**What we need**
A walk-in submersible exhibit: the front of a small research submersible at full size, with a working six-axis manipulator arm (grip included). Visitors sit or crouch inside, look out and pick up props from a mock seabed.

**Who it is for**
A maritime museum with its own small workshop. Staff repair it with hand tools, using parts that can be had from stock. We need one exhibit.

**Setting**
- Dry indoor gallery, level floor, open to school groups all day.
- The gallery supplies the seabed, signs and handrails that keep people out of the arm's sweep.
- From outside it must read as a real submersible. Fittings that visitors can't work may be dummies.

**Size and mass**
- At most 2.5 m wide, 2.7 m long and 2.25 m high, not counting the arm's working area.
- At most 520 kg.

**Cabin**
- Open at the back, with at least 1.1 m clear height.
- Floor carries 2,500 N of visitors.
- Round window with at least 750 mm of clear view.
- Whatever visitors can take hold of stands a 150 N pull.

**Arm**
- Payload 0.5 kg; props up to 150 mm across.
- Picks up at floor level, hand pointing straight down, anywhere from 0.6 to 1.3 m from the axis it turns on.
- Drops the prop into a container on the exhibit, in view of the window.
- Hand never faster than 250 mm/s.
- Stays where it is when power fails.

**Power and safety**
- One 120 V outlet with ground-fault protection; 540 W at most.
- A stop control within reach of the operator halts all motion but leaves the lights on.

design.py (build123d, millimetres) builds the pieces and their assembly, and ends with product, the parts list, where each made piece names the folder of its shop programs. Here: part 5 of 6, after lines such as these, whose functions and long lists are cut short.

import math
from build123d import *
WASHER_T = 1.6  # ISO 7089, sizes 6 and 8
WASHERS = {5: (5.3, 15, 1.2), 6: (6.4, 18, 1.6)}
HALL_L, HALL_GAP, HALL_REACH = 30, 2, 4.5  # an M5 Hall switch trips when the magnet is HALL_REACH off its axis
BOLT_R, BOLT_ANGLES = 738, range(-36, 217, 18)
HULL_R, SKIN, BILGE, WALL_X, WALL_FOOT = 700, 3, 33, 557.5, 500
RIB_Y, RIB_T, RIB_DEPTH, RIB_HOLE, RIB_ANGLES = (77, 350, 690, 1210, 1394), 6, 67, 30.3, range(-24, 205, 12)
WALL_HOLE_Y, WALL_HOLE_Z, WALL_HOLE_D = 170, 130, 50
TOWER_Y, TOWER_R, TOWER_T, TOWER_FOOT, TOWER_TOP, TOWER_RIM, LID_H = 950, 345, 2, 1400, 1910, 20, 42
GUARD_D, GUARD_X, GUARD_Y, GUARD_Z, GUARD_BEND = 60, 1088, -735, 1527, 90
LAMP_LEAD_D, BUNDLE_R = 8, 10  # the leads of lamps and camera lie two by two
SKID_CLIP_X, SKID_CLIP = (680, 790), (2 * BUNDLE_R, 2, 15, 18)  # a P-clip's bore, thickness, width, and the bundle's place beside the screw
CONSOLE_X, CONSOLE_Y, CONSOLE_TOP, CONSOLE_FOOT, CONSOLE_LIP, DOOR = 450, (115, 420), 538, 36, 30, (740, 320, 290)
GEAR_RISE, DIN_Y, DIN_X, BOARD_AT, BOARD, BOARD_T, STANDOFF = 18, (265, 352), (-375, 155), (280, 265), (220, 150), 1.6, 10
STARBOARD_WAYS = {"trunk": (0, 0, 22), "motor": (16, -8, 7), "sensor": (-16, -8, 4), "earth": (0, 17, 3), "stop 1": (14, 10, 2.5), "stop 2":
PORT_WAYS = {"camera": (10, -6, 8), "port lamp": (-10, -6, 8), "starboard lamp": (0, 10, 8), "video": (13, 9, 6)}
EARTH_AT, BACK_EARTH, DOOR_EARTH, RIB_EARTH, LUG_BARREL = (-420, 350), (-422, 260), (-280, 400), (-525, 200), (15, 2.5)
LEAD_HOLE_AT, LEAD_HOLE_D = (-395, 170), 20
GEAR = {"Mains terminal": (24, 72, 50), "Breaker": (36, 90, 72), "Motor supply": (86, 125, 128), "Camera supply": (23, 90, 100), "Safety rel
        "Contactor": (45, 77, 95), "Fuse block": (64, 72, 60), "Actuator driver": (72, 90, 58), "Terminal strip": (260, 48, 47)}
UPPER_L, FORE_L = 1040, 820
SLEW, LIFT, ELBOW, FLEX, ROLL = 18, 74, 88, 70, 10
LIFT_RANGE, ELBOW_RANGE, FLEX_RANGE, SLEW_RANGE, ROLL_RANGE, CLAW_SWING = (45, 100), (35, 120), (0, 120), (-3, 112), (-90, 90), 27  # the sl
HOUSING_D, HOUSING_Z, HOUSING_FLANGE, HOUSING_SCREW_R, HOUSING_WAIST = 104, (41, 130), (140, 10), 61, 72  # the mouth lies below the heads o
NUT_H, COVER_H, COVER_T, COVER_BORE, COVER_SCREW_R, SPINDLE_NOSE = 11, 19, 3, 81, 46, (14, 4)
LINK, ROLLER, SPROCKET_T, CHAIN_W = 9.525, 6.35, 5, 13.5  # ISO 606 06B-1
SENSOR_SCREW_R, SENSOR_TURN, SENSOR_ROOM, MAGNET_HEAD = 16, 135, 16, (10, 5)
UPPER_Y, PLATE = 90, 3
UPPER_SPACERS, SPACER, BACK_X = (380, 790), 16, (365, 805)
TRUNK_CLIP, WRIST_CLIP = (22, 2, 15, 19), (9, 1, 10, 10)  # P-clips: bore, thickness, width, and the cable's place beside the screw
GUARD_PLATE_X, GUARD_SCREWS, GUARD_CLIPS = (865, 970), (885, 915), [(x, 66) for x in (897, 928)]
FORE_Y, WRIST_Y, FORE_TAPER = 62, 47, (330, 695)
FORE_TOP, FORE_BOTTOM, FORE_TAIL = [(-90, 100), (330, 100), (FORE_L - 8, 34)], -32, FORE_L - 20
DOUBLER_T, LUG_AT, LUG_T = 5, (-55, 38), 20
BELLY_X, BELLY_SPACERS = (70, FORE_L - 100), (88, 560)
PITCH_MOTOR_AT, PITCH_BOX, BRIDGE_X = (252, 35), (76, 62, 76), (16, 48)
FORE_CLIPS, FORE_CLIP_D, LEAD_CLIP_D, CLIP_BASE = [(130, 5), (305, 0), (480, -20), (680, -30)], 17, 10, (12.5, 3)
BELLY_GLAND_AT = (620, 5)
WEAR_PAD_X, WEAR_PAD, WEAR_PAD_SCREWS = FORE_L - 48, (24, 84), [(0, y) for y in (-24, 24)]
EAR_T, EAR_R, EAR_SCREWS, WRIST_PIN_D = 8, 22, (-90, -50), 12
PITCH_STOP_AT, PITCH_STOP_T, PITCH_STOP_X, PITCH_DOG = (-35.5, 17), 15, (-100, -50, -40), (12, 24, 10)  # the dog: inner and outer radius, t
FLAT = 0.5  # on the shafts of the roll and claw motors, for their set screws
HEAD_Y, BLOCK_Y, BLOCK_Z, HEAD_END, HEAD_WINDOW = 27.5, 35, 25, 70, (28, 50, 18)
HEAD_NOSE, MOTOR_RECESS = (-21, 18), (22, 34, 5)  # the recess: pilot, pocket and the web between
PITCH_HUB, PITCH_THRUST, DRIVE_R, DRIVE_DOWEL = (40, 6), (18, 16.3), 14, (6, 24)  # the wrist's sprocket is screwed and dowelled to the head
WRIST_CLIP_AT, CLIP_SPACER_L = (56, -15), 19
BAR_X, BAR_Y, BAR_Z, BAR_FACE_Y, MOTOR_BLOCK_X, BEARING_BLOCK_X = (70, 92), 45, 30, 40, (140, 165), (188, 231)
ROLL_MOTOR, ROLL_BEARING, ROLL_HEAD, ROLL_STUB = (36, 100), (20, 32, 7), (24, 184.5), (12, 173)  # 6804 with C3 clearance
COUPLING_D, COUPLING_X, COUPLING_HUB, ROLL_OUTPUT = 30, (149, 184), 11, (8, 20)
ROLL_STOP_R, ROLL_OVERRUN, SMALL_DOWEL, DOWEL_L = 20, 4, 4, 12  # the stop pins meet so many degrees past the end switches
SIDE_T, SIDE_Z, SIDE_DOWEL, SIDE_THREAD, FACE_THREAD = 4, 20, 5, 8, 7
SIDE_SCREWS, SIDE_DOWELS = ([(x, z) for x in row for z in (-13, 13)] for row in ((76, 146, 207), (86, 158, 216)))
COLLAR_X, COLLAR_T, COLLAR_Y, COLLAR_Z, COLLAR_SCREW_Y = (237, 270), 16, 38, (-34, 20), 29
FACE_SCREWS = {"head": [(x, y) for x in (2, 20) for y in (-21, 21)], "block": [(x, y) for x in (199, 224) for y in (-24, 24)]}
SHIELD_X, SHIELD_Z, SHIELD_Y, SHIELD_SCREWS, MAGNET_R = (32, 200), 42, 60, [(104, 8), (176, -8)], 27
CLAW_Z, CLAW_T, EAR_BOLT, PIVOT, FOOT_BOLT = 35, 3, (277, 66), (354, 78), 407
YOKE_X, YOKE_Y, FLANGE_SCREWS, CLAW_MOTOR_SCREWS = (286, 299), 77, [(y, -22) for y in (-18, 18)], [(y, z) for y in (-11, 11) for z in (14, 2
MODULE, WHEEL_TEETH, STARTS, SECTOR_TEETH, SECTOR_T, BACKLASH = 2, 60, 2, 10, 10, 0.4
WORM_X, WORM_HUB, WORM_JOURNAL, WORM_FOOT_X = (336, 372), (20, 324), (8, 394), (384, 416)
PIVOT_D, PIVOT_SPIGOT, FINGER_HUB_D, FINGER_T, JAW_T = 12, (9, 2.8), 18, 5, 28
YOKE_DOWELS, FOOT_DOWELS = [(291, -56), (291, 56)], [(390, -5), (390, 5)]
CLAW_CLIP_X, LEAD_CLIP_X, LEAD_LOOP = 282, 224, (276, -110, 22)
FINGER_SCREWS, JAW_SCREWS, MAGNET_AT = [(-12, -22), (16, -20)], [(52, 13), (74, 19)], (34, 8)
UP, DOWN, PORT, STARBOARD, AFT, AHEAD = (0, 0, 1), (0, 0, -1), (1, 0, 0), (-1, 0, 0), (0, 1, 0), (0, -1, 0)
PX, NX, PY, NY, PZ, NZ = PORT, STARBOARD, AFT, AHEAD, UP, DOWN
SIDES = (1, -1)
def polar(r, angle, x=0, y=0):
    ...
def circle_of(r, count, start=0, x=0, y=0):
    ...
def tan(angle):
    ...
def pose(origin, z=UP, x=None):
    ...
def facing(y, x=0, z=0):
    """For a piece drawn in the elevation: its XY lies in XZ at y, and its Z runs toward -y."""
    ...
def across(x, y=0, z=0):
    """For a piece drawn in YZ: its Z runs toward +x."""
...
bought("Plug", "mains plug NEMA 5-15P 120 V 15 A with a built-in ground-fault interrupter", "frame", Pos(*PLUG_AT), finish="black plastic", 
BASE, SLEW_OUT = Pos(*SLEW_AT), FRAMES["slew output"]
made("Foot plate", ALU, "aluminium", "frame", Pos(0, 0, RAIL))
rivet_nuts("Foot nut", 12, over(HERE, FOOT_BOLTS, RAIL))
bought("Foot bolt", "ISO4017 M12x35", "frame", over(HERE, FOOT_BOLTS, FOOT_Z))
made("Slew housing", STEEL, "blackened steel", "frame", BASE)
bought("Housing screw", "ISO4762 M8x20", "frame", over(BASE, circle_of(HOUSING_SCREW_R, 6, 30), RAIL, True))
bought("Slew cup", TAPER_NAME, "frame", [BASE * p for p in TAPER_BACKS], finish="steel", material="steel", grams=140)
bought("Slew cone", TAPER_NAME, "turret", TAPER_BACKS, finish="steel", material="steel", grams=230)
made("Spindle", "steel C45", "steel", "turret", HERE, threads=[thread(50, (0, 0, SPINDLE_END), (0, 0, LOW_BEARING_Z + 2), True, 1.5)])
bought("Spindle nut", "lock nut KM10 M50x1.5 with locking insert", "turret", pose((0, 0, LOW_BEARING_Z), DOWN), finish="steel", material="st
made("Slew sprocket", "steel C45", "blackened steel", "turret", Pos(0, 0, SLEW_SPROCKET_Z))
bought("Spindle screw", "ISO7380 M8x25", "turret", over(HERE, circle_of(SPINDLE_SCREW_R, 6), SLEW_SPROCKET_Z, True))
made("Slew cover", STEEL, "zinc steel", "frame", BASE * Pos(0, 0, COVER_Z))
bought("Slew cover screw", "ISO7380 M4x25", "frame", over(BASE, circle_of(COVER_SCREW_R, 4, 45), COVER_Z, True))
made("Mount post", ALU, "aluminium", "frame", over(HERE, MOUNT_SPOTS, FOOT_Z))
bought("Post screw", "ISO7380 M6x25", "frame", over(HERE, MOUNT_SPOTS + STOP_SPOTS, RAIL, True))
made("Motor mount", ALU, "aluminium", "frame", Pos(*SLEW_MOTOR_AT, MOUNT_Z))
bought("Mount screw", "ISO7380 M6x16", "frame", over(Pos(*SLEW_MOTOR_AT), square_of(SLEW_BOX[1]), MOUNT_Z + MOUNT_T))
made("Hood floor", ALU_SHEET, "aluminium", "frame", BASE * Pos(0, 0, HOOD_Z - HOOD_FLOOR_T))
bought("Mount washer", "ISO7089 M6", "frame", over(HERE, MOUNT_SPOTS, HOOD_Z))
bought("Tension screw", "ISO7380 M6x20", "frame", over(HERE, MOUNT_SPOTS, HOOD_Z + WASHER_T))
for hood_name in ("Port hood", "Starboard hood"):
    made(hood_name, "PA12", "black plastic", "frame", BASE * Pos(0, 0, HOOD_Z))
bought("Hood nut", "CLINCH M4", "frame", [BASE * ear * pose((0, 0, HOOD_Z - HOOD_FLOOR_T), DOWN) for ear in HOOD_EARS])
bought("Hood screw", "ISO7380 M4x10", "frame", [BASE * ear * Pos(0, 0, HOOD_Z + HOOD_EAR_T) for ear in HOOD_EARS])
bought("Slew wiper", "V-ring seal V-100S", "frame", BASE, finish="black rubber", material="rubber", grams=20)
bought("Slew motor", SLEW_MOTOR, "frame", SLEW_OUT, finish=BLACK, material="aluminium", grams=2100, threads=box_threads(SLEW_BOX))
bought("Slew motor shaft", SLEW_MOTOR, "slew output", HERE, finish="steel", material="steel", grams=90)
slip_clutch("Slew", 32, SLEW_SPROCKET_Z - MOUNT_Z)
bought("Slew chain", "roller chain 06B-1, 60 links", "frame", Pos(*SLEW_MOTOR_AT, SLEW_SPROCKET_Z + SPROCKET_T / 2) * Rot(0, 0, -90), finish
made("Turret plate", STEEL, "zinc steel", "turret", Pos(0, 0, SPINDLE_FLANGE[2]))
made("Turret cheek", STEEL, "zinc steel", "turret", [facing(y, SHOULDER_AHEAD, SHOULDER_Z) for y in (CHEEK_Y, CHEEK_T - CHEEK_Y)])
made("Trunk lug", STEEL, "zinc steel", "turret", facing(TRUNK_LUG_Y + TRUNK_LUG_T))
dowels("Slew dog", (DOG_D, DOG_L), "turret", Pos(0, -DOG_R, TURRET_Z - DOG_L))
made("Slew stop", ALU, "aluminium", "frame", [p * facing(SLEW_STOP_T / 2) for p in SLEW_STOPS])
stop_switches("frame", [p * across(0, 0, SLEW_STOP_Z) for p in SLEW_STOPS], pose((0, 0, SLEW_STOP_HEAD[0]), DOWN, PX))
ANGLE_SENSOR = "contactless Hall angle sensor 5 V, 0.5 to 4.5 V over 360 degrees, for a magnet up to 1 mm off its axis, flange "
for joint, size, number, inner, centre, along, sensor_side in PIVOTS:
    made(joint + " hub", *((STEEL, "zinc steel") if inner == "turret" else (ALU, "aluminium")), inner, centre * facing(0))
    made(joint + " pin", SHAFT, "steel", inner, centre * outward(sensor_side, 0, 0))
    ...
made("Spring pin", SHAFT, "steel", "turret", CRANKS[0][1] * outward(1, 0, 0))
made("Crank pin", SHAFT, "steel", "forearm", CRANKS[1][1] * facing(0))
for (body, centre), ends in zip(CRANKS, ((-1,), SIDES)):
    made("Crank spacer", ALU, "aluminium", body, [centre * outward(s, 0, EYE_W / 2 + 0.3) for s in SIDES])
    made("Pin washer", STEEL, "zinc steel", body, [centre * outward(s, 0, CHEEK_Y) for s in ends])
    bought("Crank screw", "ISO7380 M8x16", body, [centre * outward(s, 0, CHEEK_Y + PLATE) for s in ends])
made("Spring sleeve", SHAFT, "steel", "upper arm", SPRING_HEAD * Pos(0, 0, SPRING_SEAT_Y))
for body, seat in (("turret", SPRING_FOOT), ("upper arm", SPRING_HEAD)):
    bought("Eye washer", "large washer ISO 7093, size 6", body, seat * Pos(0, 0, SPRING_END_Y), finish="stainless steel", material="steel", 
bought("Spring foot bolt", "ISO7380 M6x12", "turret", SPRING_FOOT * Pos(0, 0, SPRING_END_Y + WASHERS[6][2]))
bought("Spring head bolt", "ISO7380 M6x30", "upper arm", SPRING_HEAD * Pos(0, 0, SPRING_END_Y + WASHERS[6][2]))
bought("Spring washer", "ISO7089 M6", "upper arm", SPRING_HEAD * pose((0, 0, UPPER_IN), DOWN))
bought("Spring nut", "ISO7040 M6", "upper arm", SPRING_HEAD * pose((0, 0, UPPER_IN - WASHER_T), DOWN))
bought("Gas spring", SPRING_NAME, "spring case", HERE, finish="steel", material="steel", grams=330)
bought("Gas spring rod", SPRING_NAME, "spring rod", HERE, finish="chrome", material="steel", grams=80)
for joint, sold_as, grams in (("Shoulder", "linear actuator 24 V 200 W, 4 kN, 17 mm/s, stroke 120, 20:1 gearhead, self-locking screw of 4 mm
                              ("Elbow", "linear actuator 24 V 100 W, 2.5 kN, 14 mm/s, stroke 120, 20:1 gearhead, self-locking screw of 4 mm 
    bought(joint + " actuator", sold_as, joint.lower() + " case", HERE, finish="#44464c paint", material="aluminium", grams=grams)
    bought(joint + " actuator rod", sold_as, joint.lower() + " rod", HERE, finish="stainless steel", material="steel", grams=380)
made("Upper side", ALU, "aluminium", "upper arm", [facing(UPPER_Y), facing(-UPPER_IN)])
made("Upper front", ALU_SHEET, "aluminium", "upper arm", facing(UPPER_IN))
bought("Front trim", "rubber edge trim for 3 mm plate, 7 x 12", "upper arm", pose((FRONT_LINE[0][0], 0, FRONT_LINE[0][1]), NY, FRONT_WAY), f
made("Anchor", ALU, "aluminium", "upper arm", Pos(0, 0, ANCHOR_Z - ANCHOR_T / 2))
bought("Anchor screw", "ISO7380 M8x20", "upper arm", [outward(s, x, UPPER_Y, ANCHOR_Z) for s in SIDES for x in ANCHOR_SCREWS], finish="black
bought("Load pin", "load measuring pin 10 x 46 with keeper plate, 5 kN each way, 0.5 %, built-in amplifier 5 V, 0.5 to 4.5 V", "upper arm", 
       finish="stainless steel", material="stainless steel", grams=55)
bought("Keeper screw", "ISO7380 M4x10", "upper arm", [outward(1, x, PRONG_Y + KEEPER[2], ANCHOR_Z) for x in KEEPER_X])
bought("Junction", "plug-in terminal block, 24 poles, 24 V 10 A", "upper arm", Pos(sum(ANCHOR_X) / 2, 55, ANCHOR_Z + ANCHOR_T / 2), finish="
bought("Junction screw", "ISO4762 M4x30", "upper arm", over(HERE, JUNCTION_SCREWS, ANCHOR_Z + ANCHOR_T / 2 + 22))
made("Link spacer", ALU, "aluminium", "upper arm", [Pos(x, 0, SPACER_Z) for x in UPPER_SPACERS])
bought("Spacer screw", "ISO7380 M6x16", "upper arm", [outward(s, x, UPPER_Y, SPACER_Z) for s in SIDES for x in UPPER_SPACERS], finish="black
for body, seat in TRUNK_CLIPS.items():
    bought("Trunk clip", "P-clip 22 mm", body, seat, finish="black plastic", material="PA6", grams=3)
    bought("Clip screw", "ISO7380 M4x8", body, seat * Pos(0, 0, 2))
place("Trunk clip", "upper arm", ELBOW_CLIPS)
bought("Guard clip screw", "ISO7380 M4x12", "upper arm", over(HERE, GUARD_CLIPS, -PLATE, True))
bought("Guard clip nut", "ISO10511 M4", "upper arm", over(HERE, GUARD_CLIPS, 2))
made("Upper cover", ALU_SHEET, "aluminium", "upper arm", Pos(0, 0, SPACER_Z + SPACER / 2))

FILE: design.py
bought("Back screw", "ISO7380 M4x10", "upper arm", over(HERE, [(x, s * 55) for x in UPPER_SPACERS for s in SIDES], SPACER_Z + SPACER / 2 + TOWER_T))
made("Elbow guard", ALU_SHEET, "#5a1226 paint", "upper arm", across(GUARD_PLATE_X[0]))
bought("Guard nut", "CLINCH M4", "upper arm", [pose((x, s * (UPPER_IN - PLATE), RED_SCREW_Z), (0, -s, 0)) for s in SIDES for x in GUARD_SCREWS])
bought("Guard screw", "ISO7380 M4x10", "upper arm", [outward(s, x, UPPER_Y, RED_SCREW_Z) for s in SIDES for x in GUARD_SCREWS], finish="blackened steel")

# Forearm
made("Fore port side", ALU_SHEET, "aluminium", "forearm", HERE)
made("Fore starboard side", ALU_SHEET, "aluminium", "forearm", HERE)
made("Fore top", ALU_SHEET, "aluminium", "forearm", facing(0))
bought("Fore clip", f"adhesive cable clip {FORE_CLIP_D} mm", "forearm", [under_top(*spot) for spot in FORE_CLIPS], finish="black plastic", material="PA6", grams=1)
made("Wear pad", "acetal (POM)", "black plastic", "forearm", under_top(WEAR_PAD_X))
bought("Pad screw", "ISO7380 M4x12", "forearm", over(under_top(WEAR_PAD_X), WEAR_PAD_SCREWS, -PLATE, True))
bought("Pad nut", "ISO10511 M4", "forearm", over(under_top(WEAR_PAD_X), WEAR_PAD_SCREWS, PLATE))
made("Fore doubler", ALU, "aluminium", "forearm", [facing(FORE_IN), facing(DOUBLER_T - FORE_IN)])
made("Rear spacer", ALU, "aluminium", "forearm", facing(0, BELLY_SPACERS[0], FORE_BOTTOM + TOWER_T))
made("Front spacer", ALU, "aluminium", "forearm", facing(0, BELLY_SPACERS[1], FORE_BOTTOM + TOWER_T))
made("Fore cover", ALU_SHEET, "aluminium", "forearm", Pos(0, 0, FORE_BOTTOM))
bought("Belly screw", "ISO7380 M4x10", "forearm", over(HERE, [(x, s * 28) for x in BELLY_SPACERS for s in SIDES], FORE_BOTTOM, True))
# The wrist's cable is gripped by a gland in the belly and a clip on the wrist's head, and hangs in a free loop between them, behind the joint
BELLY_GLAND = pose((*BELLY_GLAND_AT, FORE_BOTTOM), DOWN)
place("Gland", "forearm", BELLY_GLAND)
place("Gland nut", "forearm", BELLY_GLAND * pose((0, 0, -TOWER_T), DOWN))
made("Heel plate", ALU, "aluminium", "forearm", facing(FORE_Y + RIB_T))
bought("Heel plate nut", "CLINCH M5", "forearm", [pose((x, FORE_IN, z), NY) for x, z in HEEL_SCREWS])
bought("Heel screw", "ISO7380 M5x12", "forearm", [outward(1, x, FORE_Y + RIB_T, z) for x, z in HEEL_SCREWS], finish="blackened steel")

HEEL_LUG = facing(LUG_AT[1] + LUG_T / 2, LUG_AT[0], FORE_TOP[0][1] + PLATE)
made("Heel lug", ALU, "aluminium", "forearm", HEEL_LUG)
bought("Heel lug screw", "ISO4762 M6x12", "forearm", over(HERE, LUG_SCREWS, FORE_TOP[0][1], True))
bought("Heel bolt", "ISO7380 M8x30", "forearm", over(HEEL_LUG, [(0, 32)], 0, True))
bought("Heel nut", "ISO7040 M8", "forearm", over(HEEL_LUG, [(0, 32)], LUG_T))
PITCH_MOTOR, PITCH_OUT = "self-locking worm gear motor 24 V 45 W, 1000:1, 3 rpm, 35 N m", FORE.inverse() * FRAMES["pitch output"]
bought("Pitch motor", PITCH_MOTOR, "forearm", PITCH_OUT, finish=BLACK, material="aluminium", grams=2100, threads=box_threads(PITCH_BOX))
bought("Pitch motor shaft", PITCH_MOTOR, "pitch output", HERE, finish="steel", material="steel", grams=90)
made("Pitch bridge", ALU, "aluminium", "forearm", PITCH_OUT)
PITCH_SEATS = [outward(side, x, FORE_Y, z) for side, spots in ((-1, PITCH_SCREWS), (1, BRIDGE_SCREWS)) for x, z in spots]
bought("Pitch washer", "ISO7089 M6", "forearm", PITCH_SEATS)
bought("Pitch motor screw", "ISO7380 M6x12", "forearm", [p * Pos(0, 0, WASHER_T) for p in PITCH_SEATS[:4]])
bought("Bridge screw", "ISO7380 M6x55", "forearm", [p * Pos(0, 0, WASHER_T) for p in PITCH_SEATS[4:]])
slip_clutch("Pitch", 36, CHAIN_Y - SPROCKET_T / 2 + FORE_IN - PITCH_BOX[2])
PITCH_RUN = Vector(FORE_L - PITCH_MOTOR_AT[0], 0, -PITCH_MOTOR_AT[1])
bought("Pitch chain", "roller chain 06B-1, 138 links", "forearm", pose((PITCH_MOTOR_AT[0], CHAIN_Y, PITCH_MOTOR_AT[1]), PY, PITCH_RUN), finish="blackened steel", material="steel", grams=535)
made("Wrist ear", ALU, "aluminium", "forearm", [outward(s, FORE_L, WRIST_Y) for s in SIDES])
made("Wrist bush", "phosphor bronze", "bronze", "forearm", [outward(s, FORE_L, WRIST_Y) for s in SIDES])
bought("Ear nut", "CLINCH M5", "forearm", [pose((FORE_L + x, WRIST_Y - PLATE, 0), NY) for x in EAR_SCREWS])
bought("Ear screw", "ISO7380 M5x16", "forearm", [outward(1, FORE_L + x, WRIST_Y + EAR_T) for x in EAR_SCREWS], finish="blackened steel")
made("Pitch stop", ALU, "aluminium", "forearm", facing(PITCH_STOP_T + PLATE - WRIST_Y, FORE_L))
bought("Pitch stop screw", "ISO7380 M5x25", "forearm", [outward(-1, FORE_L + x, WRIST_Y + EAR_T) for x in EAR_SCREWS], finish="blackened steel")
stop_switches("forearm", [across(FORE_L - PITCH_DOG[0], PITCH_STOP_AT[0], s * PITCH_STOP_AT[1]) for s in SIDES], Pos(0, 0, PITCH_STOP_X[2] + PITCH_DOG[0]) * Rot(0, 0, 90))
for body, centre in (("frame", BASE * pose((0, 0, COVER_Z), DOWN, PX)), ("forearm", outward(-1, FORE_L, WRIST_Y + EAR_T) * Rot(0, 0, 90))):
    bought("Angle sensor", ANGLE_SENSOR + "40 x 24", body, centre, finish="aluminium", material="aluminium", grams=25)
    bought("Angle sensor screw", "ISO7380 M3x6", body, over(centre, circle_of(SENSOR_SCREW_R, 2), PLATE))
place("Sensor magnet", "turret", pose((0, 0, SPINDLE_END - SPINDLE_NOSE[1]), DOWN, PX))
place("Sensor magnet", "wrist", outward(-1, 0, WRIST_PIN_HALF))

# Wrist
made("Wrist pin", SHAFT, "steel", "wrist", facing(0))
made("Pitch sprocket", "steel C45", "blackened steel", "wrist", outward(1, 0, HEAD_Y))
made("Pitch dog", STEEL, "zinc steel", "wrist", facing(-HEAD_Y))
dowels("Drive dowel", DRIVE_DOWEL, "wrist", [*(outward(1, x, CHAIN_Y + SPROCKET_T / 2 - DRIVE_DOWEL[1], z) for x, z in DRIVE_DOWELS), *over(facing(-HEAD_Y), DRIVE_DOWELS[:1], PITCH_DOG[2] - DRIVE_DOWEL[1])])
bought("Drive screw", "ISO7380 M5x20", "wrist", [outward(1, x, CHAIN_Y + SPROCKET_T / 2, z) for x, z in DRIVE_SCREWS], finish="blackened steel")
made("Wrist spacer", "acetal (POM)", "black plastic", "wrist", outward(-1, 0, HEAD_Y + PITCH_DOG[2]))
made("Wrist head", ALU, "aluminium", "wrist", HERE)
bought("Head set screw", "ISO4026 M5x16", "wrist", pose((0, -12, -WRIST_PIN_D / 2 - 16), DOWN))
made("Head plate", ALU, "aluminium", "wrist", Pos(0, 0, BLOCK_Z))
made("Block plate", ALU, "aluminium", "wrist", Pos(0, 0, BLOCK_Z))
bought("Face screw", "ISO7380 M4x8", "wrist", over(HERE, FACE_SCREWS["head"] + FACE_SCREWS["block"], BLOCK_Z + PLATE) + over(HERE, BAR_FACE_SCREWS, BAR_Z))
bought("Wrist terminal", "plug-in terminal block, 12 poles, 24 V 4 A", "wrist", Pos(TERMINAL_SCREWS[0][0], 0, BLOCK_Z) * Rot(0, 0, 90), finish="white plastic", material="PA6", grams=15)
bought("Terminal screw", "ISO4762 M3x14", "wrist", over(HERE, TERMINAL_SCREWS, BLOCK_Z + 8))
WRIST_CLIP_SEAT = pose((WRIST_CLIP_AT[0], -HEAD_Y - CLIP_SPACER_L, WRIST_CLIP_AT[1]), NY, DOWN)
made("Clip spacer", ALU, "aluminium", "wrist", WRIST_CLIP_SEAT * Pos(0, 0, -CLIP_SPACER_L))
bought("Wrist clip", f"P-clip {WRIST_CLIP[0]} mm", "wrist", WRIST_CLIP_SEAT, finish="white plastic", material="PA6", grams=1)
bought("Wrist clip screw", "ISO7380 M4x30", "wrist", WRIST_CLIP_SEAT * Pos(0, 0, WRIST_CLIP[1]))
made("Wrist bar", ALU, "aluminium", "wrist", HERE)
bought("Bar screw", "ISO4762 M4x30", "wrist", over(across(BAR_X[1]), HEAD_SCREWS))
made("Motor block", ALU, "aluminium", "wrist", HERE)
ROLL_NAME, ROLL_DRIVE = "planetary gear motor 24 V 10 W, 600:1, 5 rpm, 6 N m", across(0) * Rot(0, 0, -90 - ROLL)
bought("Roll motor", ROLL_NAME, "wrist", across(MOTOR_BLOCK_X[0]), finish=BLACK, material="steel", grams=430, threads=sockets(3, ROLL_SCREWS, 0, -7))
bought("Roll motor shaft", ROLL_NAME, "claw", ROLL_DRIVE * Pos(0, 0, MOTOR_BLOCK_X[0]), finish="steel", material="steel", grams=14)
bought("Roll motor screw", "ISO4762 M3x10", "wrist", over(across(MOTOR_BLOCK_X[0] + MOTOR_RECESS[2]), ROLL_SCREWS))
made("Bearing block", ALU, "aluminium", "wrist", HERE)
ROLL_RINGS = [across(BEARING_BLOCK_X[0]), across(BEARING_BLOCK_X[1] - ROLL_BEARING[2])]
bought("Roll outer ring", "BEARING 6804", "wrist", ROLL_RINGS)
bought("Roll inner ring", "BEARING 6804", "claw", ROLL_RINGS)
made("Wrist side", ALU, "aluminium", "wrist", [facing(BLOCK_Y + SIDE_T), facing(-BLOCK_Y)])
bought("Side screw", "ISO7380 M4x10", "wrist", [outward(s, x, BLOCK_Y + SIDE_T, z) for s in SIDES for x, z in SIDE_SCREWS])
dowels("Side dowel", (SIDE_DOWEL, DOWEL_L), "wrist", [outward(s, x, BLOCK_Y + SIDE_T - DOWEL_L, z) for s in SIDES for x, z in SIDE_DOWELS])
made("Shield spacer", ALU, "aluminium", "wrist", [outward(-1, x, BLOCK_Y + SIDE_T, z) for x, z in SHIELD_SCREWS])
made("Wrist shield", "acrylic", "clear", "wrist", facing(-SHIELD_Y))
bought("Shield screw", "ISO7380 M4x30", "wrist", [outward(-1, x, SHIELD_Y + PLATE, z) for x, z in SHIELD_SCREWS])
bought("Hall switch", "Hall end switch M5 x 30, 5 V push-pull, low from 20 mT", "wrist", over(across(COLLAR_X[0] - HALL_GAP), ROLL_HALLS), finish="brass", material="brass", grams=4,
       threads=[thread(5, (0, 0, 0), (0, 0, -HALL_L), True)])
bought("Hall nut", "ISO4035 M5", "wrist", over(across(BEARING_BLOCK_X[1]), ROLL_HALLS))
dowels("Roll stop", (SMALL_DOWEL, DOWEL_L), "wrist", over(across(BEARING_BLOCK_X[1] + ROLL_STOP_OUT - DOWEL_L), ROLL_STOPS))
LEAD_CLIPS = {"wrist": outward(-1, LEAD_CLIP_X, BLOCK_Y + SIDE_T), "claw": pose((CLAW_CLIP_X, -YOKE_Y, 0), NY, UP)}
for body, seat in LEAD_CLIPS.items():
    bought("Lead clip", f"adhesive cable clip {LEAD_CLIP_D} mm", body, seat, finish="white plastic", material="PA6", grams=1)

# Claw
place("Hall switch", "claw", over(HERE, CLAW_HALLS, -SECTOR_T / 2 - FINGER_T - HALL_GAP - HALL_L, True))
place("Hall nut", "claw", over(HERE, CLAW_HALLS, -CLAW_Z - CLAW_T, True))
place("Roll stop", "claw", across(COLLAR_X[0] - ROLL_STOP_OUT, 0, -ROLL_STOP_R))
made("Roll shaft", "steel C45", "steel", "claw", ROLL_DRIVE)
bought("Roll coupling", "jaw coupling 30 x 35, 12.5 N m, bores 8 and 12", "claw", ROLL_DRIVE, finish="aluminium", material="aluminium", grams=55,
       threads=[thread(4, (COUPLING_D / 2, 0, x), (d / 2, 0, x)) for x, d in zip(COUPLING_SCREW_X, (ROLL_OUTPUT[0], ROLL_STUB[0]))])
bought("Roll set screw", "ISO4026 M4x8", "claw", [ROLL_DRIVE * pose((d / 2 - FLAT + 8, 0, x), PX) for x, d in zip(COUPLING_SCREW_X, (ROLL_OUTPUT[0], ROLL_STUB[0]))])
made("Roll spacer", ALU, "aluminium", "claw", across(BEARING_BLOCK_X[1]))
made("Bearing spacer", ALU, "aluminium", "claw", across(BEARING_BLOCK_X[0] + ROLL_BEARING[2]))
made("Collar base", ALU, "black anodised aluminium", "claw", [across(x) for x in COLLAR_X])
made("Collar cap", ALU, "black anodised aluminium", "claw", [across(x) for x in COLLAR_X])
bought("Collar screw", "ISO4762 M6x30", "claw", over(HERE, [(x + COLLAR_T / 2, s * COLLAR_SCREW_Y) for x in COLLAR_X for s in SIDES], COLLAR_Z[1]))
bought("Magnet", "MAGNET 6x3", "claw", across(COLLAR_X[0], 0, -MAGNET_R))
made("Claw yoke", ALU, "aluminium", "claw", HERE)
bought("Flange screw", "ISO4762 M6x25", "claw", over(across(YOKE_X[1]), FLANGE_SCREWS))
CLAW_MOTOR = "self-locking worm gear motor 24 V 10 W, 50 rpm, 0.9 N m"
bought("Claw motor", CLAW_MOTOR, "claw", across(YOKE_X[1]), finish=BLACK, material="steel", grams=210, threads=sockets(3, CLAW_MOTOR_SCREWS, 0, 8))
bought("Claw motor shaft", CLAW_MOTOR, "worm", Pos(0, 0, YOKE_X[1] + 24), finish="steel", material="steel", grams=5)
bought("Claw motor screw", "ISO4762 M3x16", "claw", over(across(YOKE_X[0] + 3.5), CLAW_MOTOR_SCREWS, 0, True))
made("Worm", "steel C45", "steel", "worm", HERE)
bought("Worm set screw", "ISO4026 M4x6", "worm", pose((9 - FLAT, 0, WORM_HUB[1] + 5), PX))
made("Worm foot", ALU, "aluminium", "claw", HERE)
made("Worm bush", "phosphor bronze", "bronze", "claw", across(WORM_FOOT_X[0]))
made("Claw front", ALU, "aluminium", "claw", Pos(0, 0, CLAW_Z))
made("Claw back", ALU, "aluminium", "claw", Pos(0, 0, -CLAW_Z - CLAW_T))
dowels("Claw dowel", (SMALL_DOWEL, DOWEL_L), "claw", over(HERE, YOKE_DOWELS + FOOT_DOWELS, -CLAW_Z - CLAW_T))
CLAW_FACES = over(HERE, CLAW_BOLTS, CLAW_Z + CLAW_T) + over(HERE, CLAW_BOLTS, -CLAW_Z - CLAW_T, True)
bought("Claw washer", "large washer ISO 7093, size 6", "claw", CLAW_FACES, finish="stainless steel", material="steel", grams=3)
bought("Claw screw", "ISO7380 M6x16", "claw", [p * Pos(0, 0, WASHERS[6][2]) for p in CLAW_FACES])
bought("Lead tie", "cable tie 4.8 x 100", "claw", Pos(*LEAD_LOOP[:2]), finish="white plastic", material="PA6", grams=1)
made("Finger pin", SHAFT, "steel", "claw", [Pos(PIVOT[0], s * PIVOT[1]) for s in SIDES])
for body in ("port finger", "starboard finger"):
    made("Sector", "phosphor bronze", "bronze", body, Pos(0, 0, -SECTOR_T / 2) * Rot(0, 0, SECTOR_AIM))
    made("Finger hub", "phosphor bronze", "bronze", body, HERE)
    made("Finger plate", ALU, "black anodised aluminium", body, [Pos(0, 0, SECTOR_T / 2), Pos(0, 0, -SECTOR_T / 2 - FINGER_T)])
    made("Jaw", "PA12", "#3a3028 plastic", body, HERE)
    bought("Finger screw", "ISO7380 M4x25", body, over(HERE, FINGER_SCREWS + JAW_SCREWS, SECTOR_T / 2 + FINGER_T), finish="blackened steel")
    bought("Finger nut", "ISO10511 M4", body, over(HERE, FINGER_SCREWS + JAW_SCREWS, -SECTOR_T / 2 - FINGER_T, True), finish="blackened steel")
place("Magnet", "port finger", Pos(*MAGNET_AT, -SECTOR_T / 2 - FINGER_T))

def copies(name, piece):
    return [place * piece for _, place in AT[name]]


def each(names):
    """The copies that a text names: "Rib" gives all ribs, "Rib-2, Rib-4" these two."""
    return [c for n in names.split(", ") for c in ([n] if n[-1].isdigit() else [f"{n}-{k + 1}" for k in range(len(AT[n]))])]


def place_of(copy):
    name, number = copy.rsplit("-", 1)
    return AT[name][int(number) - 1][1]


# ---- Joins

def pairs(kind, first, second):
    """Each of the first with one of the second, in order; the shorter list is spread over the longer."""
    a, b = each(first), each(second)
    count = max(len(a), len(b))
    return [[a[k * len(a) // count], b[k * len(b) // count], kind] for k in range(count)]


def across_all(kind, first, second):
    return [[a, b, kind] for a in each(first) for b in each(second)]


WELDS = [("Side rail, Foot rail, Bottom chord", "Skid bow"), ("Cord tube", "Keel rail"), ("Main strut", "Side rail"), ("Side strut", "Side rail"), ("Strut plate", "Main strut, Side strut"), ("Brace plate", "Upper brace, Lower brace"),
         ("Deck rim", "Keel rail"), ("Deck rim, End post", "Cross rail-1"), ("Deck rim, Tray post", "Deck plate"), ("Diagonal", "Bottom chord"), ("Diagonal", "Top chord"),
         ("Hull wall, Rib, Bow flange, Fairing, Fairing end, Strut lug, Upper lug, Lower lug, Bottle bracket", "Hull shell"), ("Hull wall, Tie", "Bow flange"), ("Fairing end, Tower", "Fairing"),
         ("Lug pad", "Strut lug, Upper lug, Lower lug"), ("Saddle", "Hull wall"), ("Saddle", "Pod"), ("Pod end", "Pod"), ("Tower rim, Hinge bracket, Port collar", "Tower"),
         ("Lid, Tower rim", "Lid rim"), ("Hinge strap", "Lid"), ("Hinge strap", "Hinge bracket"),
         ("Upper brace, Nose stay, Tube cap-1, Tube cap-2, Post link, Loop lug, Camera box", "Guard loop"), ("Lower brace", "Upper brace"), ("Nose stay, Thruster bar", "Nose plate"),
         ("Tube cap-3, Post foot, Post link, Side loop", "Post"), ("Side loop", "Loop lug"), ("Mast", "Tube cap-3"), ("Console back, Console end", "Console"), ("Console end", "Console back"), ("Cup", "Cup flange"),
         ("Turret cheek, Trunk lug", "Turret plate"), ("Turret cheek", "Shoulder hub"), ("Upper side", "Upper front"), ("Fore doubler", "Fore port side, Fore starboard side"), ("Fore doubler", "Elbow hub")]
CROSS_WELDS = [("Cross rail", "Side rail, Keel rail"), ("Floor bearer", "Keel rail"), ("Rib", "Hull wall, Tie"), ("Hinge bar", "Hinge strap"),
               ("Fore top, Rear spacer, Front spacer, Elbow hub", "Fore port side, Fore starboard side")]
PRESSED = [("Slew cup", "Slew housing"), ("Shoulder outer ring", "Shoulder boss"), ("Elbow outer ring", "Elbow boss"), ("Roll outer ring", "Bearing block"),
           ("Wrist bush", "Wrist ear"), ("Worm bush", "Worm foot"), ("Finger hub", "Sector"), ("Standoff", "Gear plate"), ("Ear nut", "Fore port side"),
           ("Slew cone-1", "Spindle"), ("Hood nut", "Hood floor"), ("Tie plug", "Tie"), ("Rail plug", "Side rail"), ("Foot plug", "Foot rail"), ("Cord grommet", "Cord tube-2"), ("Slew wiper", "Slew housing"),
           ("Deck nut", "Deck plate"), ("Door nut", "Console back"), ("Rail nut", "Gear plate"), ("Joystick nut", "Console"), ("Guard nut", "Elbow guard"), ("Heel plate nut", "Fore port side"),
           ("Sill nut", "Console"), ("Slew dog", "Turret plate"), ("Boss dowel", "Shoulder boss, Elbow boss"), ("Drive dowel", "Wrist head"), ("Drive dowel-3", "Pitch dog"),
           ("Side dowel", "Wrist bar, Motor block, Bearing block, Wrist bar, Motor block, Bearing block"), ("Roll stop", "Bearing block, Bearing block, Collar base-1"), ("Claw dowel", "Claw yoke, Worm foot")]
CRIMPED = [("Keel nut", "Keel rail"), ("Floor nut", "Floor bearer"), ("Post nut", "Side rail-1"), ("Foot nut", "Foot rail"), ("Tray nut", "Top chord"), ("Yoke nut, Splice nut", "Guard loop")]
GLUED = [("Bottle end", "Bottle"), ("Thruster nose, Thruster tail", "Thruster body"), ("Shroud", "Thruster tail"), ("Nose band", "Thruster nose"), ("Sleeve", "Tray"), ("Magnet", "Collar base-1, Finger plate-2"),
         ("Rib trim", "Rib"), ("Port trim", "Bow plate"), ("Front trim", "Upper front"), ("Fore clip", "Fore top"), ("Lead clip", "Wrist side-2, Claw yoke")]
CLAMPED = [("Strap", "Bottle-1, Bottle-1, Bottle-1, Bottle-2, Bottle-2, Bottle-2, Thruster body-1, Thruster body-1"), ("Collar base, Collar cap", "Roll shaft")]
TIED = [("Cable tie", "Post, Post, Post, Post, Guard loop, Guard loop"), ("Lamp tie", "Guard loop")]  # drawn tight and held by its own ratchet
SNAPPED = [("Grommet", "Hull wall, Hull wall"), ("Port entry, Starboard entry", "Console end"), ("Lead grommet", "Console"),
           *((unit, f"DIN rail-{DIN_Y.index(spots[0][1]) + 1}") for unit, spots in GEAR_AT.items())]
JOINS = [j for kind, rows in (("weld", WELDS), ("press", PRESSED), ("crimp", CRIMPED), ("glue", GLUED), ("clamp", CLAMPED), ("snap", SNAPPED), ("tie", TIED)) for row in rows for j in pairs(kind, *row)]
JOINS += [j for row in CROSS_WELDS for j in across_all("weld", *row)]
# Wrist and claw are first screwed together bare: sprocket and dog on the wrist's pin, its blocks in line on a mandrel, yoke and worm foot midway between the finger pins' seats.
# Each dowel hole is then drilled and reamed through both pieces at once; the pieces are match-marked, parted and cleaned, and stay a set
DOWELLED = {"Wrist head": ("Pitch sprocket", "Pitch dog"), "Wrist side": ("Wrist bar", "Motor block", "Bearing block"), "Claw back": ("Claw yoke", "Worm foot")}
REAMED_TOGETHER = [[piece, mate] for piece, mates in DOWELLED.items() for mate in mates]


# ---- Joints

def hinge(name, on, moves, frame, way, span=None, drawn=0):
    return {"name": name, "type": "hinge", "on": on, "moves": moves, "at": list(frame.position), "axis": list(heading(frame, way)), **({"range": [v - drawn for v in span]} if span else {})}


JOINTS = [hinge("slew", "frame", "turret", TURRET * Pos(0, 0, HOUSING_Z[1]), UP, SLEW_RANGE, SLEW), hinge("shoulder", "turret", "upper arm", UPPER, NY, LIFT_RANGE, LIFT),
          hinge("elbow", "upper arm", "forearm", FORE, NY, ELBOW_RANGE, ELBOW), hinge("wrist pitch", "forearm", "wrist", WRIST, PY, FLEX_RANGE, FLEX),
          hinge("wrist roll", "wrist", "claw", CLAW * Pos(BEARING_BLOCK_X[1], 0, 0), PX, ROLL_RANGE, ROLL), hinge("grip", "claw", "port finger", FRAMES["port finger"], DOWN, (0, CLAW_SWING)),
          hinge("starboard finger", "claw", "starboard finger", FRAMES["starboard finger"], DOWN), hinge("worm", "claw", "worm", CLAW * Pos(PIVOT[0], 0, 0), PX),
          hinge("slew output", "frame", "slew output", SLEW_OUT, UP), hinge("pitch output", "forearm", "pitch output", FRAMES["pitch output"], UP)]
LOOPS = []
for unit, base, crank in (("shoulder", "upper arm", "turret"), ("elbow", "upper arm", "forearm"), ("spring", "turret", "upper arm")):
    case, end = FRAMES[unit + " case"], FRAMES[unit + " rod"]
    JOINTS += [hinge(unit + " case", base, unit + " case", case, PY), {**hinge(unit + " rod", unit + " case", unit + " rod", case, PX), "type": "slide"}]
    LOOPS.append({"between": [unit + " rod", crank], "at": list(end.position), "axis": list(heading(end, PY))})
COUPLES = [{"follows": "worm", "drive": "grip", "ratio": WHEEL_TEETH / STARTS, "between": ["Worm-1", "Sector-1"]},
           {"follows": "starboard finger", "drive": "worm", "ratio": STARTS / WHEEL_TEETH, "between": ["Sector-2", "Worm-1"]},
           {"follows": "slew output", "drive": "slew", "between": ["Slew pinion-1", "Slew sprocket-1"], "belt": "Slew chain-1"},
           {"follows": "pitch output", "drive": "wrist pitch", "between": ["Pitch pinion-1", "Pitch sprocket-1"], "belt": "Pitch chain-1"}]
# The roll's stop pins meet just past its range, where a Hall switch has already cut the motor
STOPS = [{"joint": joint, "at": end - drawn, "between": [dog, f"Stop switch-{first + k}"]}
         for joint, span, drawn, dog, first in (("slew", SLEW_RANGE, SLEW, "Slew dog-1", 1), ("wrist pitch", FLEX_RANGE, FLEX, "Pitch dog-1", 3)) for k, end in enumerate(span)]
# Joint, motor, its moving part, rated and peak N m, degrees a second. The actuators are rated at their shortest levers, 94 and 57 mm.
# Slew: 30 N m through 45:20; its clutch slips at 70 N m. Wrist pitch: 35 N m through 17:20, against 18 N m of weight and payload; its clutch slips at 31 N m, when the claw is pressed on something.
DRIVES = [("slew", "Slew motor", "shaft", 60, 70, 10), ("shoulder", "Shoulder actuator", "rod", 375, 375, 8), ("elbow", "Elbow actuator", "rod", 140, 140, 10),
          ("wrist pitch", "Pitch motor", "shaft", 27, 27, 20), ("wrist roll", "Roll motor", "shaft", 5, 6, 30), ("grip", "Claw motor", "shaft", 6, 6.4, 10)]


# ---- Order of assembly

def step(names, way, travel):
    return {"put": names, "from": [round(v, 6) for v in way], "travel": travel}


def put(names, way=UP, travel=300, frame=HERE):
    """One copy a step, from a direction of the frame."""
    return [step([c], heading(frame, way), travel) for c in each(names)]


def fit(names, travel=60, way=UP):
    """Along each copy's own axis; those that come the same way share a step."""
    rows = {}
    for c in each(names):
        rows.setdefault(tuple(round(v, 6) for v in heading(place_of(c), way)), []).append(c)
    return [step(row, way, travel) for way, row in rows.items()]


def unit_of(first, second, travel=60, way=UP):
    """The two parts of a bought unit, along its axis."""
    return [step([a, b], heading(place_of(a), way), travel) for a, b in zip(each(first), each(second))]


def begin(names):
    return [{"put": each(names)}]


def group(name, way, travel, frame, *steps):
    return [{"group": name, "steps": [s for row in steps for s in row]}, step(["@" + name], heading(frame, way), travel)]


def steered(steps, *moves):
    """The last step, by several straight moves from its place outward."""
    return [*steps[:-1], {"put": steps[-1]["put"], "path": [list(m) for m in moves]}]


def wound(name):  # a chain is laid round its sprockets and closed with a connecting link
    return [{"put": each(name), "in_place": "wound"}]


def earth_parts(k):
    return [f"Earth {name}-{k}" for name in ("stud", "lock washer", "lug", "nut")]


def earth(k):
    return [s for c in earth_parts(k) for s in fit(c, 25)]


def bottle(k):
    straps = ", ".join(f"Strap-{3 * k - i}" for i in range(3))
    return group(f"bottle {k}", AFT, 1200, HERE, begin(f"Bottle-{k}"), fit(straps, 600), fit(f"Bottle end-{2 * k - 1}, Bottle end-{2 * k}"))


def bosses(joint, first):
    """Each boss, with its bearing and dowels, is lowered between the sides and pushed out into its dowel holes."""
    return [s for k, side in zip((1, 2), SIDES) for s in steered(
        group(f"{joint.lower()} bearing {k}", UP, 150, UPPER, begin(f"{joint} boss-{k}"), unit_of(f"{joint} outer ring-{k}", f"{joint} inner ring-{k}", 30, DOWN), fit(numbered("Boss dowel", first + 2 * k - 2, first + 2 * k - 1), 30)),
        heading(UPPER, NY) * (5 * side), heading(UPPER, UP) * 150)]


def axle(joint, k):
    return [s for steps in (fit(f"{joint} pin", 200), fit(f"{joint} cap", 30), fit(f"Axle screw-{k}", 30), fit(numbered("Hub screw", 2 * k - 1, 2 * k), 30), fit(f"Sensor magnet-{k}", 30), fit(f"Pivot sensor-{k}", 30),
                            fit(numbered("Sensor screw", 2 * k - 1, 2 * k), 30)) for s in steps]


def stop(k):
    return fit(f"Stop switch-{k}", 60) + fit(f"Stop nut-{k}", 40)


def side_fixings(first, last):
    return fit(numbered("Side dowel", first, last), 30) + fit(numbered("Side screw", first, last), 30)


def claw_bolts(*numbers):
    return [s for name in ("washer", "screw") for s in fit(", ".join(f"Claw {name}-{k}" for k in numbers), 30)]


def numbered(name, first, last):
    return ", ".join(f"{name}-{k}" for k in range(first, last + 1))


def finger(k):
    frame = FRAMES[("port finger", "starboard finger")[k - 1]]
    return group(f"finger {k}", PY, 150, frame, begin(f"Sector-{k}"), fit(f"Finger hub-{k}", 80), put(f"Finger plate-{2 * k}", DOWN, 50, frame), put(f"Jaw-{k}", PX, 100, frame),
                 put(f"Finger plate-{2 * k - 1}", UP, 50, frame), fit(numbered("Finger screw", 4 * k - 3, 4 * k)), fit(numbered("Finger nut", 4 * k - 3, 4 * k)), put("Magnet-2", DOWN, 40, frame) if k == 1 else [])


SKID_STEPS = [begin("Side rail-1"), put("Cross rail, Side rail-2, Keel rail, Floor bearer"), fit("Cord tube", 80), put("Skid bow, Foot rail", AHEAD),
              put("Deck rim"), group("deck", UP, 300, HERE, begin("Deck plate"), fit("Deck nut", 20)), put("Tray post, End post, Bottom chord, Diagonal, Top chord, Main strut, Side strut, Strut plate", UP, 500),
              fit("Keel nut, Floor nut, Post nut, Foot nut, Tray nut, Rail plug, Foot plug, Cord grommet", 30), fit("Skid clip", 15), fit("Skid clip screw", 15), put("Deck panel"), fit("Panel screw, Deck screw"), put("Bumper", AHEAD, 60), fit("Rim screw", 20)]
CONSOLE_STEPS = [put("Floor"), fit("Floor screw"),
                 group("control gear", UP, 300, HERE, begin("Gear plate"), fit("Standoff", 30, DOWN), fit("Rail nut", 20), put("DIN rail"), fit("Rail screw"), earth(1), fit("Gland-1"), fit("Gland nut-1", 30), fit(", ".join(GEAR)), put("Control board"), fit("Board screw")),
                 group("console", UP, 300, HERE, begin("Console"), put("Console back", AFT), put("Console end-1", PX), put("Console end-2", NX), fit("Door nut", 20), fit("Joystick nut", 20), fit("Sill nut", 20), earth(2), fit("Port entry, Starboard entry, Lead grommet"),
                       put("Stand backing", DOWN, 600), put("Monitor stand"), fit("Stand screw"), fit("Joystick, Button, Stop button, Key switch, Main switch", 80), fit("Joystick screw"), fit("Button nut"), fit("Monitor"), fit("Monitor screw")),
                 fit("Console screw"), group("door", AFT, 300, HERE, begin("Console door"), earth(3)), fit("Door screw"), put("Plug")]
HULL_STEPS = [steered(group("hull", UP, 1000, HERE, begin("Rib-1"), put("Tie", AHEAD, 1500), put(numbered("Rib", 2, 5), AFT, 1100), put("Hull wall, Hull shell", AFT, 1500), put("Bow flange", AHEAD),
                    put("Fairing end"), put("Fairing", AFT, 1400), put("Tower, Tower rim, Lid rim, Lid"), fit("Port collar"), put("Hinge bracket", AHEAD), put("Hinge strap"), put("Hinge bar", PX, 400),
                    put("Strut lug, Upper lug, Lower lug, Bottle bracket", AFT, 40), fit("Lug pad", 60, DOWN), put("Saddle, Pod", AFT, 1200), fit("Pod end"), fit("Grommet", 40), *(steered(begin(c), heading(place_of(c), UP) * 25, (300, 0, 150), (0, 1500, 0)) for c in earth_parts(4)),
                    fit("Pane gasket"), fit("Pane"), fit("Bezel"), fit("Bezel screw"), fit("Tie plug")), (0, 0, 25), (0, 60, 0), (0, 0, 1000)),
              fit("Hull washer", 600), fit("Hull bolt", 600), *([{"put": [c], "in_place": "opened"}] for c in each("Rib trim")), put("Sill", AHEAD, 200), fit("Sill screw", 130),
              *(fit(c, 40) for c in each("Strut screw")), bottle(1), bottle(2), fit(numbered("Strap screw", 1, 6), 25),
              steered(group("bow", UP, 1500, HERE, begin("Bow plate"), put("Port trim", AFT, 30), put("Port seat, Gasket", AHEAD, 400), fit("Ring spacer"), put("Dome, Port ring", AHEAD, 400), fit("Ring screw", 80), fit("Ring nut")), (0, -45, 0), (0, 0, 1500)), fit("Bow bolt"),
              *(steered(begin(c), (0, 15, 0), (polar(40, a)[0], 0, polar(40, a)[1]), (0, -100, 0)) for c, a in zip(each("Bow nut"), BOLT_ANGLES)),
              group("tray", UP, 60, HERE, begin("Tray"), group("cup", UP, 100, HERE, begin("Cup flange"), put("Cup")), put("Sleeve"), fit("Cup washer"), fit("Cup screw"), *(steered(begin(c), (0, 0, 13), (*v, 0)) for c, v in zip(each("Cup nut"), circle_of(60, 6, 30)))), fit("Tray washer"), fit("Tray screw")]
GUARD_STEPS = [group("guard", AHEAD, 1500, HERE, begin("Guard loop"), fit("Upper brace, Lower brace, Nose stay", 60, PX), fit("Brace plate"), put("Nose plate", AFT), put("Thruster bar", AFT),
                     put("Post link", (-1, 0, -1)), put("Post", NX), put("Post foot", DOWN), fit("Tube cap"), put("Mast, Camera box"), put("Loop lug, Side loop", DOWN), fit("Yoke nut, Splice nut", 30), fit("Splice box"), fit("Splice screw"),
                     group("thruster", DOWN, 300, HERE, begin("Thruster body"), put("Strap-7", PX), put("Strap-8", NX), put("Thruster nose, Nose band", NX), put("Thruster tail, Shroud", PX)), fit("Strap screw-7, Strap screw-8"),
                     unit_of("Camera", "Camera dome", 150, DOWN), fit("Camera screw", 80), put("Lamp yoke", DOWN), fit("Yoke screw"), unit_of("Lamp", "Lamp lens", 200), fit("Lamp screw", 30)),
               fit("Brace screw", 40), *(steered(begin(c), heading(place_of(c), UP) * 16, (0, 0, 150) if k < 4 else (math.copysign(150, place_of(c).position.X), 0, -130)) for k, c in enumerate(each("Brace nut"))),
               fit("Post bolt"), [{"put": each("Cable tie, Lamp tie"), "in_place": "tied"}]]
BASE_STEPS = [group("slew base", UP, 200, HERE, begin("Slew housing"), unit_of("Slew cup-1", "Slew cone-1", 60, DOWN), fit("Slew wiper"), put("Foot plate", DOWN), fit("Housing screw"),
                    put("Slew stop, Mount post", UP, 100), fit("Post screw"), fit("Trunk clip-2", 30), fit("Clip screw-2", 30),
                    group("slew drive", UP, 200, HERE, begin("Motor mount"), unit_of("Slew motor", "Slew motor shaft", 80, DOWN), fit("Mount screw"), unit_of("Slew clutch", "Slew pinion"), fit("Sprocket screw-1")),
                    group("hood floor", UP, 100, HERE, begin("Hood floor"), fit("Hood nut", 20)), stop(1), stop(2), fit("Mount washer"), fit("Tension screw"),
                    group("turret", UP, 200, HERE, begin("Turret plate"), fit("Slew dog", 40), put("Turret cheek, Trunk lug"), put("Shoulder hub", PY, 200, TURRET), put("Spindle, Slew sprocket", DOWN), fit("Spindle screw", 150),
                          fit("Trunk clip-3", 30), fit("Clip screw-3", 30)),
                    unit_of("Slew cup-2", "Slew cone-2", 60, DOWN), fit("Spindle nut"), fit("Sensor magnet-3"), put("Slew cover", DOWN), fit("Slew cover screw"), fit("Angle sensor-1"), fit(numbered("Angle sensor screw", 1, 2))),
              fit("Foot bolt"), wound("Slew chain"), put("Port hood", PX, 130), put("Starboard hood", NX, 130), fit("Hood screw", 40)]
UPPER_STEPS = [group("upper arm", PX, 200, UPPER, begin("Upper front"), put("Upper side-1", PY, 100, UPPER), put("Upper side-2", NY, 100, UPPER), fit("Front trim", 12, NX), bosses("Shoulder", 1), bosses("Elbow", 5), fit("Boss screw"),
                     group("elbow guard", UP, 150, UPPER, begin("Elbow guard"), fit("Guard nut", 20), fit("Trunk clip-4, Trunk clip-5", 40), fit("Guard clip screw", 30), fit("Guard clip nut", 40)), fit("Guard screw"),
                     group("actuators", UP, 200, UPPER, begin("Anchor"), unit_of("Shoulder actuator", "Shoulder actuator rod", 100, PX), unit_of("Elbow actuator", "Elbow actuator rod", 100, PX),
                           fit("Load pin", 80), fit("Keeper screw"), fit("Junction"), fit("Junction screw")),
                     fit("Anchor screw"), group("trunk holder", UP, 100, UPPER, begin("Link spacer-1"), fit("Trunk clip-1"), fit("Clip screw-1")), put("Link spacer-2", UP, 100, UPPER), fit("Spacer screw"), put("Upper cover", UP, 60, UPPER), fit("Back screw", 30)),
               axle("Shoulder", 1), put("Crank spacer-1, Crank spacer-2", NX, 100, TURRET), fit("Spring pin", 150), fit("Pin washer-1"), fit("Crank screw-1"), fit("Spring sleeve"),
               unit_of("Gas spring", "Gas spring rod", 100, PY), fit("Eye washer", 30), fit("Spring foot bolt, Spring head bolt", 80), fit("Spring washer", 30), fit("Spring nut", 30)]
WRIST_STEPS = [begin("Wrist head"), fit("Wrist pin", 120), fit("Head set screw"), fit("Drive dowel", 40), fit("Pitch sprocket"), fit("Drive screw"), fit("Pitch dog"), fit("Wrist spacer"), put("Wrist bar", PX, 100, WRIST), fit("Bar screw"),
               put("Wrist side-1", PY, 100, WRIST), side_fixings(1, 2),
               group("roll drive", PX, 200, WRIST, begin("Motor block"), unit_of("Roll motor", "Roll motor shaft", 100, DOWN), fit("Roll motor screw"), fit("Roll coupling"), fit("Roll set screw-1")), side_fixings(3, 4),
               group("roll bearing", PX, 100, WRIST, begin("Bearing block"), unit_of("Roll outer ring-1", "Roll inner ring-1", 30, DOWN), fit("Bearing spacer"), unit_of("Roll outer ring-2", "Roll inner ring-2", 30),
                     fit("Hall switch-1, Hall switch-2"), fit("Hall nut-1, Hall nut-2", 20), fit("Roll stop-1, Roll stop-2", 20), fit("Roll shaft", 150, DOWN), fit("Roll spacer", 80)),
               put("Wrist side-2", NY, 100, WRIST), side_fixings(5, 12), fit("Roll set screw-2"), fit("Lead clip-1", 30), fit("Clip spacer"), fit("Wrist clip"), fit("Wrist clip screw"), fit("Shield spacer"), put("Wrist shield", NY, 100, WRIST), fit("Shield screw"),
               fit("Head plate, Block plate"), fit("Face screw"), fit("Wrist terminal"), fit("Terminal screw")]
FORE_STEPS = [group("forearm", PX, 200, UPPER, begin("Fore top"), put("Fore port side", PY, 100, FORE), put("Fore starboard side", NY, 100, FORE), put("Fore doubler, Rear spacer, Front spacer", DOWN, 150, FORE),
                    put("Elbow hub", PY, 200, FORE), fit("Ear nut", 20), fit("Heel plate nut", 20), put("Heel plate", PY, 100, FORE), fit("Heel screw"), put("Heel lug", UP, 100, FORE), fit("Heel lug screw", 160), fit("Heel bolt"), fit("Heel nut"),
                    fit("Fore clip", 150), fit("Wear pad", 100), fit("Pad screw"), fit("Pad nut", 100),
                    steered(group("pitch drive", DOWN, 200, FORE, begin("Pitch motor, Pitch motor shaft"), unit_of("Pitch clutch", "Pitch pinion"), fit("Sprocket screw-2"), fit("Pitch bridge")), heading(FORE, PX) * 15, heading(FORE, DOWN) * 200),
                    fit("Pitch washer"), fit("Pitch motor screw, Bridge screw", 70), group("pitch stops", DOWN, 100, FORE, begin("Pitch stop"), stop(3), stop(4)), group("wrist", PX, 100, FORE, *WRIST_STEPS),
                    *(group(f"ear {k}", (0, s, 0), 60, FORE, begin(f"Wrist ear-{k}"), fit(f"Wrist bush-{k}", 30, DOWN)) for k, s in zip((1, 2), SIDES)), fit("Ear screw, Pitch stop screw"), wound("Pitch chain"),
                    fit("Sensor magnet-4", 30), fit("Angle sensor-2"), fit(numbered("Angle sensor screw", 3, 4)), group("belly", DOWN, 100, FORE, begin("Fore cover"), fit("Gland-2"), fit("Gland nut-2", 30)), fit("Belly screw")),
              axle("Elbow", 2), put("Crank spacer-3, Crank spacer-4", NX, 100, FORE), put("Crank pin", PY, 150, FORE), fit("Pin washer-2, Pin washer-3"), fit("Crank screw-2, Crank screw-3")]
CLAW_STEPS = [group("collar", DOWN, 60, CLAW, begin("Collar base-1"), fit("Magnet-1, Roll stop-3", 20, DOWN)), put("Collar cap-1", UP, 60, CLAW), fit("Collar screw-1, Collar screw-2"),
              group("claw", PX, 100, CLAW, begin("Claw yoke"), put("Collar base-2", NX, 60, CLAW), fit("Flange screw"), unit_of("Claw motor", "Claw motor shaft"), fit("Claw motor screw"), fit("Worm"), fit("Worm set screw"),
                    group("worm bearing", PX, 60, CLAW, begin("Worm foot"), fit("Worm bush", 30, DOWN)), put("Claw back", DOWN, 60, CLAW), fit("Claw dowel", 30, DOWN), claw_bolts(6, 7, 10),
                    finger(1), finger(2), fit("Finger pin", 100), claw_bolts(8, 9), put("Claw front", UP, 60, CLAW), claw_bolts(1, 2, 3, 4, 5),
                    fit("Hall switch-3, Hall switch-4"), fit("Hall nut-3, Hall nut-4", 20), fit("Lead clip-2", 30)),
              put("Collar cap-2", UP, 60, CLAW), fit("Collar screw-3, Collar screw-4"), [{"put": each("Lead tie"), "in_place": "tied"}]]
ORDER = [s for steps in (SKID_STEPS, CONSOLE_STEPS, HULL_STEPS, GUARD_STEPS, BASE_STEPS, UPPER_STEPS, FORE_STEPS, CLAW_STEPS) for row in steps for s in row]


# ---- Cables; each ends at the place of its plug or terminal, and the plugs are left out

def cable(d, finish, *stretches):
    """Each stretch is a body and corners in its frame; the bends have 3.5 diameters' radius."""
    rows = [(body, point(FRAMES[body], *p)) for body, *spots in stretches for p in spots]
    through = [[rows[0][0], list(rows[0][1]), list((rows[1][1] - rows[0][1]).normalized())]]
    room = [(b - a).length * (0.98 if k in (0, len(rows) - 2) else 0.49) for k, ((_, a), (_, b)) in enumerate(zip(rows, rows[1:]))]
    for (_, a), (body, p), (_, b), before, after in zip(rows, rows[1:], rows[2:], room, room[1:]):
        into, out = (p - a).normalized(), (b - p).normalized()
        reach = min(3.5 * d * tan(into.get_angle(out) / 2) + d / 2, before, after)
        through += [[body, list(p - into * reach), list(into)], [body, list(p + out * reach), list(out)]]
    through.append([rows[-1][0], list(rows[-1][1]), list((rows[-1][1] - rows[-2][1]).normalized())])
    return {"d": d, "finish": finish, "through": through}


def twin(d, apart, *stretches):
    """A red and a black lead, side by side."""
    moved = lambda s: [(body, *(Vector(p) + Vector(apart) * (s * d / 2) for p in spots)) for body, *spots in stretches]
    return [cable(d, finish, *moved(s)) for s, finish in zip(SIDES, (RED, BLACK_RUBBER))]


def terminal(unit, side, shift=0, number=0):
    """On the fore (-1) or aft (1) step of a unit on a rail."""
    x, y = GEAR_AT[unit][number]
    return x + shift, y + side * (GEAR[unit][1] / 2 - 7), GEAR_Z + 0.7 * GEAR[unit][2]


def on_board(x, side):
    return BOARD_AT[0] + x, BOARD_AT[1] + side * (BOARD[1] / 2 - 12), BOARD_Z + BOARD_T


def jumper(d, finish, a, b, z):
    """Up from one terminal, along at a height, and to the other."""
    return cable(d, finish, ("frame", a, (*a[:2], z), (*b[:2], z), b))


def local(frame, *spots):
    return [tuple(point(frame, *p)) for p in spots]


def on_lug(k, off=0):
    """In the barrel of an earth lug, or so far before it."""
    return tuple(point(place_of(f"Earth lug-{k + 1}"), LUG_BARREL[0] + off, 0, LUG_BARREL[1] + off / 4))


def to_strip(d, finish, start, shift, z):
    """The console's own wiring comes to the fore side of the terminal strip; the cables from outside come to its aft side."""
    return jumper(d, finish, start, terminal("Terminal strip", -1, shift), z)


def from_strip(shift):
    return terminal("Terminal strip", 1, shift)


def leaving(way, *start):
    """From a place in the console out through an entry plate and the hull's grommet."""
    side, (dy, dz, _) = (1, PORT_WAYS[way]) if way in PORT_WAYS else (-1, STARBOARD_WAYS[way])
    y, z = WALL_HOLE_Y + dy, WALL_HOLE_Z + dz
    return [*start, (side * 200, y, start[-1][2]), (side * 340, y, z), (side * (WALL_X + (60 if side > 0 else 120)), y, z)]


def rising(spot, z):
    return spot, (*spot[:2], z)


def to_monitor(k):
    """Up through the desk's grommet."""
    x, y = LEAD_HOLE_AT[0], LEAD_HOLE_AT[1] + 3.2 * SIDES[k]
    return [(x, y, 420 + 15 * k), (x, y, CONSOLE_TOP + 25), *local(STAND, (-45, -85 - 15 * k, 70), (-45, -85 - 15 * k, 115), (0, -85 - 15 * k, 115))]


def abreast(spots, off):
    """The corners of a run that keeps this offset from the given one, without twist."""
    spots, off, out = [Vector(p) for p in spots], Vector(off), []
    ways = [(b - a).normalized() for a, b in zip(spots, spots[1:])]
    for p, a, b in zip(spots, [ways[0], *ways], [*ways, ways[-1]]):
        lead = off.dot(b) / (1 + a.dot(b))
        out.append(p + off - a * lead)
        off -= (a + b) * lead
    return out


def in_tie(seat, out, *lengths):
    return local(seat, *((out, 0, z) for z in lengths))


def up_the_post(x, z):
    """One of the four leads in the bundle: along the floor and over the cross rail, then through the clips on the skid's bow and the ties on post and guard."""
    guard = GUARD_D / 2 + BUNDLE_R
    run = [(680, 60, 10), (822, -230, 10), (822, -290, 10), (822, -380, 60), (822, -480, 60), (740, -570, 12), (600, -570, 12), *in_clip(SKID_CLIPS[0], 80, clip=SKID_CLIP), *in_clip(SKID_CLIPS[1], -35, clip=SKID_CLIP), (860, -600, 100), (940, -450, 170),
           *in_tie(GUARD_TIES[0], guard, -45), *in_tie(GUARD_TIES[3], guard, 200), *in_tie(GUARD_TIES[4], guard, -80, 50, 110), *in_tie(GUARD_TIES[5], guard, -160, 60)]
    return abreast(run, Vector(x, 0, z) * (LAMP_LEAD_D / 2))
